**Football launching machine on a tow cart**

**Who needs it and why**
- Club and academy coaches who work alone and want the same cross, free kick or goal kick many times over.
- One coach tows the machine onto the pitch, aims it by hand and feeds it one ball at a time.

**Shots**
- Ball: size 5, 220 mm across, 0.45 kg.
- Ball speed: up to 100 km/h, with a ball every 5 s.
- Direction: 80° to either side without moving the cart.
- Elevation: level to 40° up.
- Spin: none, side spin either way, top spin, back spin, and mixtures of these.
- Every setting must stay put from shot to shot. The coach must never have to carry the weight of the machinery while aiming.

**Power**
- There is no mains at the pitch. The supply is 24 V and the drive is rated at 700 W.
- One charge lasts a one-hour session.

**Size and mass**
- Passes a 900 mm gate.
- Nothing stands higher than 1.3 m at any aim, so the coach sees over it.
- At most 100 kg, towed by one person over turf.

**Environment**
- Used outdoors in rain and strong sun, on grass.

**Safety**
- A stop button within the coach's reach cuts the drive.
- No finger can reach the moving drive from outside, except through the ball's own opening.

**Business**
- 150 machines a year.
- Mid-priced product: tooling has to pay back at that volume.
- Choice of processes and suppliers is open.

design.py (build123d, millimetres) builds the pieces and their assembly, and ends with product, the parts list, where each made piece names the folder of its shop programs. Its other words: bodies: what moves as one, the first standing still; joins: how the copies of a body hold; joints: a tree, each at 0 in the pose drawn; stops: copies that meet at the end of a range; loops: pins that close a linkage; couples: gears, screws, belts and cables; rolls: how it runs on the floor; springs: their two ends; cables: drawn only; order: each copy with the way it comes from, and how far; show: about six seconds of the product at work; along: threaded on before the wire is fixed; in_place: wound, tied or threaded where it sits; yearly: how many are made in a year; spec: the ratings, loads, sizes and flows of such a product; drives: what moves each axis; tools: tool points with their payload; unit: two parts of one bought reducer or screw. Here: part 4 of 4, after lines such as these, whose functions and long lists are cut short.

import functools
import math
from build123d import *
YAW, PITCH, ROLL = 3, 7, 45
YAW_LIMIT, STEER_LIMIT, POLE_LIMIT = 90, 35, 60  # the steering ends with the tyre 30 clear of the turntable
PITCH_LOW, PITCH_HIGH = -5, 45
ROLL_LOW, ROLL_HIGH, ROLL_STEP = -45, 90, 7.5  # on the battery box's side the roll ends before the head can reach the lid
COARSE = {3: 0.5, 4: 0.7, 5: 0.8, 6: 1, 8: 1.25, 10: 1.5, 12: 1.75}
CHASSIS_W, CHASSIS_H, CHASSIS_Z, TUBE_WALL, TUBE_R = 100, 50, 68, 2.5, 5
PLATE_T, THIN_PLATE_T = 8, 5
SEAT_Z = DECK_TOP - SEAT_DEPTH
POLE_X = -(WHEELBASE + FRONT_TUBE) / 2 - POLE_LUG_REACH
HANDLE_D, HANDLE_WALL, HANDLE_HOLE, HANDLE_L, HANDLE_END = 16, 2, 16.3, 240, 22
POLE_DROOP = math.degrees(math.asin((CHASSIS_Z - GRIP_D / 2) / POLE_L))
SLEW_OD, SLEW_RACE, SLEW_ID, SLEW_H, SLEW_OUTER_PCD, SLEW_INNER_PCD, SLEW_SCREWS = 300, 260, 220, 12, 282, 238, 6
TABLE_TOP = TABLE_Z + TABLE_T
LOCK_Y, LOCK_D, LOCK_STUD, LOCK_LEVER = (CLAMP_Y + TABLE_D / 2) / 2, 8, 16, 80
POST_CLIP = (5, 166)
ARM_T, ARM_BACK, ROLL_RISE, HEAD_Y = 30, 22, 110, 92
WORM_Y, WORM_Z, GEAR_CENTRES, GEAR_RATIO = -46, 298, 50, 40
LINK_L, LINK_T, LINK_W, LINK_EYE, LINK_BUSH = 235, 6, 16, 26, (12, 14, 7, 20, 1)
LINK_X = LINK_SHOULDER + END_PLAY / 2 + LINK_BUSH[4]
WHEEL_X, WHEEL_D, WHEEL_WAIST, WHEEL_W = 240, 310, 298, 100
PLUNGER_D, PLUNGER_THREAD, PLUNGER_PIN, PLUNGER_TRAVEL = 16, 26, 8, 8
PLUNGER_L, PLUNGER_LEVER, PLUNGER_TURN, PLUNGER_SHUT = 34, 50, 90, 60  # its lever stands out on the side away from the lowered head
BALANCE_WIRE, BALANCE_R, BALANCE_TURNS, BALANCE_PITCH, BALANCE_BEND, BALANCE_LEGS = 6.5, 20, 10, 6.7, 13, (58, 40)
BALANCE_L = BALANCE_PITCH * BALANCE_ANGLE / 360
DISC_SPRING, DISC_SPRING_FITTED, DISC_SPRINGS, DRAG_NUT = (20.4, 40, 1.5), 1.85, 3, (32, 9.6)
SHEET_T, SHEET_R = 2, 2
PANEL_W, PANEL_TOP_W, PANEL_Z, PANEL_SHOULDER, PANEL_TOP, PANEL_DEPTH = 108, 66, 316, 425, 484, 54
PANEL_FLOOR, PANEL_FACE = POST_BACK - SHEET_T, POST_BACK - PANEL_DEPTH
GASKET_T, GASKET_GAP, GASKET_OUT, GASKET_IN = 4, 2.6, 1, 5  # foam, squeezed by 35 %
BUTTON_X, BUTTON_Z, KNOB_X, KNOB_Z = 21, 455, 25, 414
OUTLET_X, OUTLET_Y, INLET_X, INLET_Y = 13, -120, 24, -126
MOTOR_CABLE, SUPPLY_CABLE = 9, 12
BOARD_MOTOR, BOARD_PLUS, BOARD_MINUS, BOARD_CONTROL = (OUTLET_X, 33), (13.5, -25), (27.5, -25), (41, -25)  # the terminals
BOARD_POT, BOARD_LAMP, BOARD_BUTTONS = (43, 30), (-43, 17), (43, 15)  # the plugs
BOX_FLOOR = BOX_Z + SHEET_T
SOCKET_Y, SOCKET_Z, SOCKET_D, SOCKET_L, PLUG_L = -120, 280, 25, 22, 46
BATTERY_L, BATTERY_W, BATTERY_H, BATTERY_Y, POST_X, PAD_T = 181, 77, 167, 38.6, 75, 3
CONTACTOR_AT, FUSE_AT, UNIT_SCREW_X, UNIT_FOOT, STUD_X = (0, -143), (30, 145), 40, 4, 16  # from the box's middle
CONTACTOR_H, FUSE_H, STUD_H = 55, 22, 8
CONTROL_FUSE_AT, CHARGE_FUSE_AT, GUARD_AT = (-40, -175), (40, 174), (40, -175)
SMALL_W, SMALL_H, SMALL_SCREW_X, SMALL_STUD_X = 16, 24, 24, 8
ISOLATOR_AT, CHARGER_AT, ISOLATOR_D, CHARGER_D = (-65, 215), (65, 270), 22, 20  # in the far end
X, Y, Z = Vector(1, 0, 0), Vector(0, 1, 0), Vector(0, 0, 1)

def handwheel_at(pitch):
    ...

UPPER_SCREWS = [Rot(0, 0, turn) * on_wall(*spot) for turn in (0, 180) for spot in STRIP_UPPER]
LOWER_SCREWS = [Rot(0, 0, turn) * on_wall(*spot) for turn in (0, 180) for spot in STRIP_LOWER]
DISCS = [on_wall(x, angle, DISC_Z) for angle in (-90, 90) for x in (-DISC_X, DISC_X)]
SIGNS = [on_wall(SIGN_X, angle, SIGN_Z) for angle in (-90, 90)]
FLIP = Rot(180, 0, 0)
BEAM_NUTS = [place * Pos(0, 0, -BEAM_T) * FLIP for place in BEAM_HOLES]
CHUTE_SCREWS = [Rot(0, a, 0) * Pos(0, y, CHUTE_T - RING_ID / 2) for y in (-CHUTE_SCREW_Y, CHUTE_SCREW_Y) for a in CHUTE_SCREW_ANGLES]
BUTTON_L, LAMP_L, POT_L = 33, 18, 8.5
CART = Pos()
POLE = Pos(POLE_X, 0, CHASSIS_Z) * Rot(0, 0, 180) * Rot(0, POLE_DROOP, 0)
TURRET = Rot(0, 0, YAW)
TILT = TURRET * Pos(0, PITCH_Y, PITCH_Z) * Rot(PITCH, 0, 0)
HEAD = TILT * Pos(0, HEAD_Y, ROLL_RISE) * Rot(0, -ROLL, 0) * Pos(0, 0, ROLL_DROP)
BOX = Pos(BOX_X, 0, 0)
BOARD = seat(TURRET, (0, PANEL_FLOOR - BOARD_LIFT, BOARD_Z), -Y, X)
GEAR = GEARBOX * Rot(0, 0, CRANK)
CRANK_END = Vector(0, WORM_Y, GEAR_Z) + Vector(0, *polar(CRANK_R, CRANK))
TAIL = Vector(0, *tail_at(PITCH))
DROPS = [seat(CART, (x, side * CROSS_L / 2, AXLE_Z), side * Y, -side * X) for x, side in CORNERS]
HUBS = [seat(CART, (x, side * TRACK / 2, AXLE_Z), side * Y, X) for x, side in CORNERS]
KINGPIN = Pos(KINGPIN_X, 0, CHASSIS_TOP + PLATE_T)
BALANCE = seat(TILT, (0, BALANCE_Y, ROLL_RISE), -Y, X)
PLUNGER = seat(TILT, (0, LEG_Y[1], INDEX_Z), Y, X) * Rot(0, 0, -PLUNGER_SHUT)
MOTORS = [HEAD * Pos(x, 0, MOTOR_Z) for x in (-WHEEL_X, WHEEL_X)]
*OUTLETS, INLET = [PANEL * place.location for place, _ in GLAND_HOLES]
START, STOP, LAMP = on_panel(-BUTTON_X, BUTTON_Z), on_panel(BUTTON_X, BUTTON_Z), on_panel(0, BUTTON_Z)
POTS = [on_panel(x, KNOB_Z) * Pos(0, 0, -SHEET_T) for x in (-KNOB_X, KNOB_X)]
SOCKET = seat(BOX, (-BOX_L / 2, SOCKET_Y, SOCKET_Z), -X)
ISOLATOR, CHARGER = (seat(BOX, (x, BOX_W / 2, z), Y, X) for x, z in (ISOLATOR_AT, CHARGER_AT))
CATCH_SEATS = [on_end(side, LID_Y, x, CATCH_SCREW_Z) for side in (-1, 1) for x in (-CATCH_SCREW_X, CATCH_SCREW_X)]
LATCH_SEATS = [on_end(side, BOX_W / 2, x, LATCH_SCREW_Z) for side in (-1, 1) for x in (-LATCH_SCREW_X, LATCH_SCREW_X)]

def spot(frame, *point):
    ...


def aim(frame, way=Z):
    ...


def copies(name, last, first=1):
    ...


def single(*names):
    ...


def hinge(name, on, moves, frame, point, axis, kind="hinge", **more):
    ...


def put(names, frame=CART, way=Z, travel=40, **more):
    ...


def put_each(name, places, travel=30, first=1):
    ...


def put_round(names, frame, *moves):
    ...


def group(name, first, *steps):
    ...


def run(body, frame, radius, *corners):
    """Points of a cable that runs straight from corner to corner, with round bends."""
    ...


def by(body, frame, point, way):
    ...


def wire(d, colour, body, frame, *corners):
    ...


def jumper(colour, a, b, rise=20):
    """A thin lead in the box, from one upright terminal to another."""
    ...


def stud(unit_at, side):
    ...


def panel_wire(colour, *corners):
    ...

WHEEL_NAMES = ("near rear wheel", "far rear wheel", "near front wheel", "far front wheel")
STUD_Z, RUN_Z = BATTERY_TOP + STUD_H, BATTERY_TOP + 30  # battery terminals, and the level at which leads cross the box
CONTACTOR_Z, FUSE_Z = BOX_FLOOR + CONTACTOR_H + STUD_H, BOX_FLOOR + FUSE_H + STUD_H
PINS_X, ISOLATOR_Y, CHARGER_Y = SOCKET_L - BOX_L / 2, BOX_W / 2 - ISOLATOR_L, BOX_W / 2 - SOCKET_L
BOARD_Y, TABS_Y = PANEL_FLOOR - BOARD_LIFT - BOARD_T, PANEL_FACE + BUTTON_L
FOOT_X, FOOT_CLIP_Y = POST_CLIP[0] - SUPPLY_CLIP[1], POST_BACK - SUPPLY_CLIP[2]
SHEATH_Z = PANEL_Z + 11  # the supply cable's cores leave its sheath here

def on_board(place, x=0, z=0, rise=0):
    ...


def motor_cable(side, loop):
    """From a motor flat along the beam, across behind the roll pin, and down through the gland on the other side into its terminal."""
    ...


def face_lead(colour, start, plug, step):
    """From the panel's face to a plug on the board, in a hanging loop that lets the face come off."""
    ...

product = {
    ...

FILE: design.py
    "joints": [
        # The cart is towed with the head level and turned across it, which keeps it far from the front tyres.
        hinge("steering", "cart", "front axle", KINGPIN, (0, 0, -PLATE_T - CHASSIS_H / 2), Z, range=[-STEER_LIMIT, STEER_LIMIT]),
        hinge("pole", "front axle", "pole", CART, (POLE_X, 0, CHASSIS_Z), Y, range=[0, POLE_LIMIT + POLE_DROOP], holds_by="hand"),
        *[hinge(name, on, name, CART, place.position, Y) for name, on, place in zip(WHEEL_NAMES, ("cart", "cart", "front axle", "front axle"), HUBS)],
        # 40 N on a lever pinches the rim with 1.9 kN, between brass and lining, which holds 230 N m dry and 142 wet.
        # Both clamps together hold 284 N m wet; the upright head's recoil gives 205.
        hinge("yaw", "cart", "turntable", CART, (0, 0, SEAT_Z + SLEW_H / 2), Z, range=[-YAW_LIMIT - YAW, YAW_LIMIT - YAW], after={"yaw lock": 360, "far yaw lock": 360}, holds_by=["Yaw lock lever-1", "Turntable-1"]),
        *[hinge(name, "cart", name, CART, (0, side * LOCK_Y, TABLE_TOP), Z, "screw", pitch=COARSE[LOCK_D], range=[0, 360 * LOCK_STUD / COARSE[LOCK_D]], comes_out=True)
          for name, side in (("yaw lock", -1), ("far yaw lock", 1))],
        hinge("handwheel", "turntable", "worm", TURRET, (0, WORM_Y, WORM_Z), Y, range=[handwheel_at(PITCH_LOW), handwheel_at(PITCH_HIGH)]),
        hinge("worm wheel", "turntable", "worm wheel", GEAR, (0, 0, 0), Z),
        hinge("link", "worm wheel", "link", TURRET, CRANK_END + X * (LINK_X + LINK_T / 2), X),
        # 130 N m at the pitch axis is 1.5 kN in the link and 80 N m at the gearbox.
        hinge("pitch", "turntable", "tilt arm", TILT, (0, 0, 0), X, range=[PITCH_LOW - PITCH, PITCH_HIGH - PITCH], holds_by=["Gearbox input-1", "Gearbox output-1"]),
        hinge("index pin", "tilt arm", "index pin", PLUNGER, (0, 0, 0), Z, "screw", pitch=PLUNGER_TRAVEL * 360 / PLUNGER_TURN, range=[0, PLUNGER_TURN]),
        hinge("head roll", "tilt arm", "head", TILT, (0, HEAD_Y, ROLL_RISE), -Y, range=[ROLL_LOW - ROLL, ROLL_HIGH - ROLL], after={"index pin": PLUNGER_TURN},
              holds_by=["Index plunger pin-1", "Index arc-1"]),
        *[hinge(f"wheel {side}", "head", f"wheel {side}", place, (0, 0, 0), way) for side, place, way in zip("AB", MOTORS, (Z, -Z))],
        *[hinge(f"speed {side}", "turntable", f"knob {side}", place, (0, 0, 0), -Z, range=[-150, 150]) for side, place in zip("AB", POTS)],
        hinge("start", "turntable", "start", START, (0, 0, 0), -Z, "slide", range=[0, 2.5]),
        hinge("stop", "turntable", "stop", STOP, (0, 0, 0), -Z, "slide", range=[0, 4]),
        hinge("isolator", "cart", "isolator", ISOLATOR, (0, 0, 0), Z, range=[0, 90]),
    ],
    "stops": [
        *[{"joint": "steering", "at": side * STEER_LIMIT, "between": ["Kingpin yoke-1", "Chassis tube-1"]} for side in (-1, 1)],
        {"joint": "pole", "at": POLE_LIMIT + POLE_DROOP, "between": ["Pole-1", "Pole stop-1"]},
        *[{"joint": "yaw", "at": side * YAW_LIMIT - YAW, "between": ["Yaw peg-1", f"Yaw stop-{k}"]} for k, side in ((1, -1), (2, 1))],
        *[{"joint": "head roll", "at": limit - ROLL, "between": [f"Roll stop-{k}", "Tilt arm-1"]} for k, limit in ((1, ROLL_HIGH), (2, ROLL_LOW))],
    ],
    "couples": [{"follows": "worm wheel", "drive": "handwheel", "ratio": 1 / GEAR_RATIO, "between": ["Gearbox output-1", "Gearbox input-1"], "unit": True}],
    "springs": [{"copy": "Balance spring-1", "from": ["tilt arm", spot(BALANCE, 0, -BALANCE_LEGS[0], 0)], "to": ["head", spot(BALANCE * Rot(0, 0, ROLL), BALANCE_R, BALANCE_LEGS[1], BALANCE_L)]}],
    "loops": [{"between": ["link", "tilt arm"], "at": spot(TURRET, TAIL + X * (LINK_X + LINK_T / 2)), "axis": aim(TURRET, X)}],
    # The cart has no parking brake: it is set down on level turf, with its rear wheels chocked and the pole on the ground.
    "rolls": {"along": [-1, 0, 0], "wheels": [[name, f"Cart tyre-{k}"] for k, name in enumerate(WHEEL_NAMES, 1)]},
    # 350 W at 3000 rpm is 1.1 N m; the board limits each motor to 30 A, which gives 1.8 N m.
    "drives": [{"joint": f"wheel {side}", "by": [f"Motor case-{k}", f"Motor rotor-{k}"], "rated": 1.1, "peak": 1.8, "speed": 18000, "brake": False} for k, side in enumerate("AB", 1)],
    "tools": [{"on": "Chute-1", "at": spot(HEAD, 0, 0, 0), "payload_kg": 0.45}],
    # 24 V: two batteries in series, through the 50 A fuse, the isolator and the contactor to the socket (70 A); the supply cable
    #   (2 x 6 mm2 and 3 x 0.5 mm2) brings it to the screw terminals J1 and J7 (85 A) of the speed board. The motors take 38 A at their rating;
    #   in a run-up, which lasts 10 s, the current rises to 58 A, and is over 50 A for less than two seconds.
    # Charging: from its socket through a 5 A fuse to the main fuse.
    # 12 V, 40 mA: made on the speed board for its two controllers and the MOSFETs' gates.
    # Motors A and B: Q1 and Q2, limited to 30 A in every cycle, through a 20 A thermal breaker each, by the terminals J2 and J3 (41 A) and one
    #   cable of 2 x 2.5 mm2 each; B is wired the other way round.
    # Speed knobs A and B: three cores each to J4 and J5; a broken core stops that motor. Lamp: two cores to J6.
    # Stop circuit: isolator, 5 A fuse, terminal J8, plug J9, stop button, start button (bridged by the contactor's auxiliary contact), coil, battery
    #   guard, break contact of the charging socket, battery minus. The stop button drops the contactor, and only the start button pulls it in again.
    "cables": [
        {"d": SUPPLY_CABLE, "finish": "dark grey rubber", "through": [  # its loop reaches round the pedestal when the panel faces the pole
            by("cart", SOCKET, (0, 0, PLUG_L), Z), by("cart", CART, (155, -170, 240), (-0.2, -1, -0.8)), by("cart", CART, (145, -260, 185), (-0.1, -1, -0.6)),
            by("cart", CART, (105, -297, 150), (-1, 0, -0.6)), by("cart", CART, (65, -255, 133), (-0.1, 1, 0)), by("turntable", TURRET, (8, -140, 132), (-0.7, 1, 0)),
            *run("turntable", TURRET, 38, (FOOT_X, FOOT_CLIP_Y, POST_CLIP[1] - 2), (FOOT_X, FOOT_CLIP_Y, 195), (INLET_X, INLET_Y, 270), (INLET_X, INLET_Y, SHEATH_Z))]},
        motor_cable(-1, [by("head", HEAD, (-8, -152, -172), (0.4, -1, -1)), by("turntable", TURRET, (53, -165, 582), -Z)]),

        motor_cable(1, [by("head", HEAD, (0, -165, -159), (-1, -1.2, 0)), by("turntable", TURRET, (-27, -180, 585), (0, 0.3, -1))]),
        wire(4.5, "red", "cart", BOX, (POST_X, BATTERY_Y, STUD_Z), (POST_X, BATTERY_Y, RUN_Z), (FUSE_AT[0] + STUD_X, FUSE_AT[1], RUN_Z), (FUSE_AT[0] + STUD_X, FUSE_AT[1], FUSE_Z)),
        wire(4.5, "red", "cart", BOX, (FUSE_AT[0] - STUD_X, FUSE_AT[1], FUSE_Z), (FUSE_AT[0] - STUD_X, FUSE_AT[1], 170), (ISOLATOR_AT[0] + 5, 115, ISOLATOR_AT[1]), (ISOLATOR_AT[0] + 5, ISOLATOR_Y, ISOLATOR_AT[1])),
        wire(4.5, "red", "cart", BOX, (ISOLATOR_AT[0] - 5, ISOLATOR_Y, ISOLATOR_AT[1]), (ISOLATOR_AT[0] - 5, 110, ISOLATOR_AT[1]), (-40, 110, RUN_Z), (-40, -100, RUN_Z),
             (-STUD_X, CONTACTOR_AT[1], 230), (-STUD_X, CONTACTOR_AT[1], CONTACTOR_Z)),
        wire(4.5, "red", "cart", BOX, (STUD_X, CONTACTOR_AT[1], CONTACTOR_Z), (STUD_X, CONTACTOR_AT[1], 230), (0, SOCKET_Y - 5, SOCKET_Z), (PINS_X, SOCKET_Y - 5, SOCKET_Z)),
        wire(4.5, "black", "cart", BOX, (POST_X, -BATTERY_Y, STUD_Z), (POST_X, -BATTERY_Y, RUN_Z), (POST_X, -100, RUN_Z), (20, SOCKET_Y, SOCKET_Z + 5), (PINS_X, SOCKET_Y, SOCKET_Z + 5)),
        wire(4.5, "black", "cart", BOX, (-POST_X, -BATTERY_Y, STUD_Z), (-POST_X, -BATTERY_Y, RUN_Z), (-POST_X, BATTERY_Y, RUN_Z), (-POST_X, BATTERY_Y, STUD_Z)),
        jumper("red", (-STUD_X, CONTACTOR_AT[1] - 2, CONTACTOR_Z), stud(CONTROL_FUSE_AT, 1)),
        jumper("red", stud(CONTROL_FUSE_AT, -1), (*GUARD_AT, BOX_FLOOR + SMALL_H), rise=75),
        wire(2, "red", "cart", BOX, stud(CONTROL_FUSE_AT, -1), (*stud(CONTROL_FUSE_AT, -1)[:2], 230), (-60, SOCKET_Y + 5, SOCKET_Z), (PINS_X, SOCKET_Y + 5, SOCKET_Z)),
        wire(3, "grey", "cart", BOX, (-30, CONTACTOR_AT[1], 145), (-60, CONTACTOR_AT[1], 145), (-60, SOCKET_Y, SOCKET_Z - 5), (PINS_X, SOCKET_Y, SOCKET_Z - 5)),
        jumper("blue", (26, CONTACTOR_AT[1] - 12, BOX_FLOOR + CONTACTOR_H), stud(GUARD_AT, -1)),
        wire(2, "blue", "cart", BOX, (CHARGER_AT[0], CHARGER_Y, CHARGER_AT[1] - 4), (CHARGER_AT[0], 150, CHARGER_AT[1] - 4), (100, 120, 200), (100, GUARD_AT[1], 180), (*stud(GUARD_AT, 1)[:2], 170), stud(GUARD_AT, 1)),
        wire(2, "red", "cart", BOX, (CHARGER_AT[0] - 4, CHARGER_Y, CHARGER_AT[1]), (CHARGER_AT[0] - 4, 155, CHARGER_AT[1]), (*stud(CHARGE_FUSE_AT, 1)[:2], 190), stud(CHARGE_FUSE_AT, 1)),
        jumper("red", stud(CHARGE_FUSE_AT, -1), (FUSE_AT[0] - STUD_X, FUSE_AT[1] + 2, FUSE_Z)),
        wire(2, "black", "cart", BOX, (CHARGER_AT[0] + 4, CHARGER_Y, CHARGER_AT[1]), (CHARGER_AT[0] + 4, 150, CHARGER_AT[1]), (90, 110, RUN_Z - 8), (90, -20, RUN_Z - 8), (POST_X + 3, -BATTERY_Y + 3, STUD_Z)),
        *[wire(4.5, colour, "turntable", TURRET, (INLET_X + step, INLET_Y + 1, SHEATH_Z - 6), (INLET_X + step, INLET_Y + 1, SHEATH_Z + 3), on_board(terminal, z=-12, rise=7), on_board(terminal, rise=7))
          for terminal, step, colour in ((BOARD_PLUS, -2.3, "red"), (BOARD_MINUS, 2.3, "black"))],
        *[panel_wire(colour, (INLET_X + step / 2, INLET_Y - 3, SHEATH_Z - 6), (INLET_X + step / 2, INLET_Y - 3, SHEATH_Z + 6), on_board(BOARD_CONTROL, step, -16, 6), on_board(BOARD_CONTROL, step, -6, 6))
          for step, colour in ((-3.5, "red"), (0, "yellow"), (3.5, "blue"))],
        *[face_lead(colour, (side * KNOB_X + 2 * step, PANEL_FACE + SHEET_T + 3, KNOB_Z - 14), (side * BOARD_POT[0], BOARD_POT[1]), step)
          for side in (-1, 1) for step, colour in ((-2.5, "red"), (0, "yellow"), (2.5, "black"))],
        *[face_lead(colour, (step - 1, PANEL_FACE + LAMP_L, BUTTON_Z), BOARD_LAMP, step) for step, colour in ((-1.25, "red"), (1.25, "black"))],
        *[face_lead(colour, (side * (BUTTON_X + 1) + tab, TABS_Y, BUTTON_Z - 3), BOARD_BUTTONS, step)
          for side, tab, step, colour in ((1, 2.5, 3.75, "red"), (1, -2.5, 1.25, "yellow"), (-1, 2.5, -1.25, "yellow"), (-1, -2.5, -3.75, "blue"))],
    ],
    "order": [  # screws in the head and the battery rods go in with medium threadlocker; pins in bronze and threads set by hand are greased
        {"put": ["Chassis tube-1"]}, put("Rear axle tube-1", way=X), *put_each("Drop plate", DROPS[:2]), *put_each("Stub axle", DROPS[:2]),
        put("Nose plate-1"), put("Nose plate-2", way=-Z), put("Deck-1"), put(copies("Deck rib", 4), way=-Z, travel=60), put(copies("Box bearer", 2)),
        group("front axle", "Front axle tube-1", put("Kingpin tube-1", way=X), put(copies("Kingpin yoke", 2), way=X, travel=60), put(copies("Pole lug", 2), way=-X), put("Pole stop-1"),
              *put_each("Drop plate", DROPS[2:], first=3), *put_each("Stub axle", DROPS[2:], first=3),
              put("Kingpin bush-1"), put("Kingpin bush-2", way=-Z)),
        put("@front axle", way=-X, travel=80), put("Kingpin-1", travel=90), put("Kingpin circlip-1", way=-Z, travel=20),
        group("pole", "Pole-1", put("Pole eye-1", POLE, -X), put("Pole handle-1", way=Y, travel=HANDLE_L), put("Grip-1", way=-Y, travel=120), put("Grip-2", way=Y, travel=120), put("Pole plug-1", POLE, X)),
        put("@pole", POLE, X, 60), put("Pole pin-1", way=-Y, travel=90), put("Pole circlip-1", way=Y, travel=20),
        *[put([f"Cart {part}-{k}" for part in ("rim", "bearings", "tyre")], place, Z, 120) for k, place in enumerate(HUBS, 1)], *put_each("Axle washer", HUBS), *put_each("Axle nut", HUBS),
        put(single("Slewing outer ring", "Slewing inner ring")), put(copies("Deck screw", 6), way=-Z, travel=25), put(copies("Yaw stop", 2)), put(copies("Yaw stop nut", 2), way=-Z),
        group("turntable", "Turntable-1", put("Yaw peg-1", way=-Z)), put("@turntable"), put(copies("Turntable screw", 6)),
        group("clamp", "Yaw clamp-1", put("Jaw lining-1", way=Y)), put("@clamp", way=-Y), put(copies("Clamp screw", 2), way=-Z), put("Yaw lock lever-1"),
        group("far clamp", "Yaw clamp-2", put("Jaw lining-2", way=-Y)), put("@far clamp", way=Y), put(copies("Clamp screw", 4, 3), way=-Z), put("Yaw lock lever-2"),
        group("pedestal", "Pedestal foot-1", put("Pedestal-1"), put(copies("Pivot cheek", 2), TURRET, Y, 60), put("Cheek spacer-1", TURRET, Y, 60), put("Pedestal bridge-1", TURRET, Y),
              put("Clip nut-1", TURRET, Y, 120)),
        put("@pedestal"), put(copies("Foot washer", 4)), put(copies("Foot bolt", 4)),
        group("pitch drive", single("Gearbox case", "Gearbox input", "Gearbox output"),
              group("crank", "Crank-1", put("Crank shaft-1", GEAR, -Z), put("Crank pin-1", GEAR), put("Crank key-1", GEAR, X, 10)),
              put("@crank", GEAR, Z, 70), put("Gear circlip-1", GEAR, -Z), put("Gear plate-1", GEAR, -Z), put(copies("Gearbox screw", 4), GEAR, -Z)),
        put("@pitch drive", TURRET, Y, 260), put(copies("Gear plate screw", 3), TURRET, -Y),
        group("tilt arm", "Tilt arm-1", put("Pitch bush-1", TILT, -X), put("Pitch bush-2", TILT, X), put("Tail pin-1", TILT, X)),
        put("@tilt arm", travel=150), put("Pitch pin-1", TURRET, X, 90), put("Pitch circlip-1", TURRET, -X),
        group("link", "Pitch link-1", put(copies("Link bush", 2), TURRET, -X)), put_round(["@link"], TURRET, X * 12, Y * 200), put_round(copies("Link circlip", 2), TURRET, X * 8, Y * 200),
        group("panel", "Panel housing-1", put(copies("Board standoff", 6), BOARD, -Z), *put_each("Gland", OUTLETS), put("Inlet gland-1", INLET),
              *[put_round([name], TURRET, Z * step, -Y * 60) for name, step in (("Gland nut-1", -8), ("Gland nut-2", -8), ("Inlet nut-1", 9))],
              put("Heat pad-1", BOARD, Z, 60), put("Speed board-1", BOARD, Z, 60), put(copies("Board screw", 6), BOARD, Z, 60)),
        put("@panel", BOARD), put(copies("Panel post", 3), BOARD, Z, 70), put("Supply clip-1", BOARD), put("Clip screw-1", BOARD), put("Handwheel-1", BOARD), put("Handwheel pin-1", TURRET, -X),
        group("face", "Panel face-1", put("Panel gasket-1", BOARD, -Z), put(single("Start body", "Start button"), BOARD), put(single("Stop body", "Stop head"), BOARD), put("Lamp-1", BOARD),
              put(single("Start nut", "Stop nut", "Lamp nut"), BOARD, -Z), *[put([f"Pot body-{k}", f"Pot shaft-{k}"], BOARD, -Z) for k in (1, 2)], put(copies("Pot nut", 2), BOARD), put(copies("Speed knob", 2), BOARD)),
        # The face swings in behind the handwheel's rim, so the handwheel stays on for service.
        put("@face", TURRET, (0, -1, 2), 200, turn={"at": spot(TURRET, 0, PANEL_FACE, PANEL_Z - GASKET_OUT), "axis": aim(TURRET, X), "angle": 22}), put(copies("Panel screw", 3), BOARD),
        group("head", "Beam-1", *put_each("Beam nut", [HEAD * place for place in BEAM_NUTS], 15), put([*copies("Beam bulkhead", 2), *copies("Beam end plate", 2)], HEAD, Z, 120),
              put("Chute-1", HEAD, Z, 120), put(copies("Guide rail", 2), HEAD, Z, 120),
              put(copies("Roll lug", 2), HEAD, -Z, 80), put("Roll bush-1", HEAD, Y, 20), put("Roll bush-2", HEAD, -Y, 20),
              put(copies("Motor plate", 2), HEAD, Z, 60), put(copies("Mount washer", 8), HEAD, -Z), put(copies("Mount bolt", 8), HEAD, -Z),
              *[put([f"Motor case-{k}", f"Motor rotor-{k}"], HEAD, -Z, 170) for k in (1, 2)], put(copies("Motor screw", 8), HEAD), put(copies("Splash washer", 2), HEAD, Z, 60), put(copies("Wheel key", 2), HEAD, X),
              *[step for k in (1, 2) for step in (group(f"wheel {k}", f"Wheel core-{k}", {"put": [f"Wheel tread-{k}"], "in_place": "poured"}), put(f"@wheel {k}", HEAD, Z, 80))],
              *[put(copies(name, 2), HEAD) for name in ("Wheel washer", "Wheel lock washer", "Wheel screw")],
              put("Throat ring-1", HEAD, -Y), put("Throat ring-2", HEAD, Y), *put_each("Ring screw", [HEAD * place for place in CHUTE_SCREWS]),
              put("Lower cover-1", HEAD, -Z, 220), *[step for name in ("Cover spacer", "Cover washer", "Cover screw") for step in put_each(name, [HEAD * place for place in DISCS])],
              group("upper cover", "Upper cover-1", put(copies("Seam strip", 2), HEAD, -Z), *put_each("Seam screw", [HEAD * place for place in UPPER_SCREWS]),
                    *put_each("Warning sign", [HEAD * place for place in SIGNS])),
              put("@upper cover", HEAD, Z, 170), *put_each("Seam screw", [HEAD * place for place in LOWER_SCREWS], first=len(UPPER_SCREWS) + 1)),
        # The head is lowered on while level, with the balance spring slack.
        group("balance", "Balance spring-1", put("Spring arbor-1", BALANCE, Z, 90)), put("@balance", TILT, Z, 80),
        put("@head", HEAD, Z, 150), put("Roll pin-1", TILT, -Y, 220), *[put(name, TILT, Y) for name in (*single("Friction washer", "Drag washer"), *copies("Disc spring", DISC_SPRINGS), "Drag nut-1")],
        put("Index arc-1", HEAD, -Z, 330), put(copies("Cable clip", 2), HEAD, -Y), put(copies("Arc screw", 4), HEAD, -Y), put(copies("Roll stop", 2), HEAD, Y), put(copies("Roll stop nut", 2), HEAD, -Y),
        put(single("Index plunger body", "Index plunger pin"), PLUNGER, Z, 60),
        group("box", "Box body-1", put("Front box side-1", way=-X), put("Rear box side-1", way=X), put("Battery tray-1", travel=230), put(copies("Box nut", 2), way=-Z), *put_each("Latch nut", [place * FLIP for place in LATCH_SEATS]),
              put([*single("Contactor", "Fuse holder", "Battery guard"), *copies("Small fuse", 2)], travel=230), put(copies("Unit screw", 10)),
              put(copies("Unit nut", 10), way=-Z), put("Socket-1", SOCKET), put("Socket nut-1", SOCKET, -Z),
              put(single("Isolator", "Isolator key"), ISOLATOR, Z, 50), put("Charging socket-1", CHARGER), put(single("Isolator nut", "Charging nut"), way=-Y, travel=50)),
        put("@box", travel=60), put(copies("Box screw", 4)), put(single("Battery pad", "Battery liner"), travel=230), put(copies("Battery rod", 2), travel=230), put("Battery-1", travel=230), put("Battery-2", travel=230),
        put("Battery bar-1", travel=60), put(copies("Battery nut", 2)), put("Plug-1", SOCKET),
        group("lid", "Box lid-1", *put_each("Catch nut", [place * FLIP for place in CATCH_SEATS]), put("Lid handle-1"), put(copies("Handle seal", 2), way=-Z), put(copies("Handle screw", 2), way=-Z), put("Catch plate-1", way=-Y), put("Catch plate-2", way=Y),
              put(copies("Catch screw", 2), way=-Y), put(copies("Catch screw", 4, 3), way=Y)),
        put("@lid"), put_round(["Latch-1"], CART, Z * 3, -Y * 30), put_round(["Latch-2"], CART, Z * 3, Y * 30), *put_each("Latch screw", LATCH_SEATS),
    ],
    "show": [
        {"move": {"pole": 35}, "seconds": 0.4},
        {"move": {"roll": 300, "steering": 12}, "seconds": 0.8},
        {"move": {"pole": 0, "steering": 0, "yaw lock": 360, "far yaw lock": 360, "index pin": PLUNGER_TURN}, "seconds": 0.5},
        {"move": {"yaw": -35, "head roll": -ROLL}, "seconds": 1.1},
        {"move": {"handwheel": handwheel_at(30)}, "seconds": 1},
        {"move": {"head roll": 30, "yaw": 25}, "seconds": 1.1},
        {"move": {"yaw lock": 0, "far yaw lock": 0, "index pin": 0, "start": 2.5, "speed A": 140, "speed B": 60}, "seconds": 0.4},
        {"move": {"start": 0, "wheel A": 2880, "wheel B": 2160}, "seconds": 1.3, "steady": True},
    ],
    "spec": {
        "grams": 87000,
        "volts": 24, "watts": 700,
        # A shot's recoil of 14 N s loads the pitch with 107 N m, and the head's weight adds 23.
        "loads": [{"joint": "yaw", "newton_metres": 60}, {"joint": "pitch", "newton_metres": 130}, {"joint": "head roll", "newton_metres": 120},
                  {"on": "Wheel tread-2", "newtons": 1000, "way": aim(HEAD, X), "at": spot(HEAD, WHEEL_X - WHEEL_WAIST / 2, 0, 0)}],  # the squeezed ball
    },
}
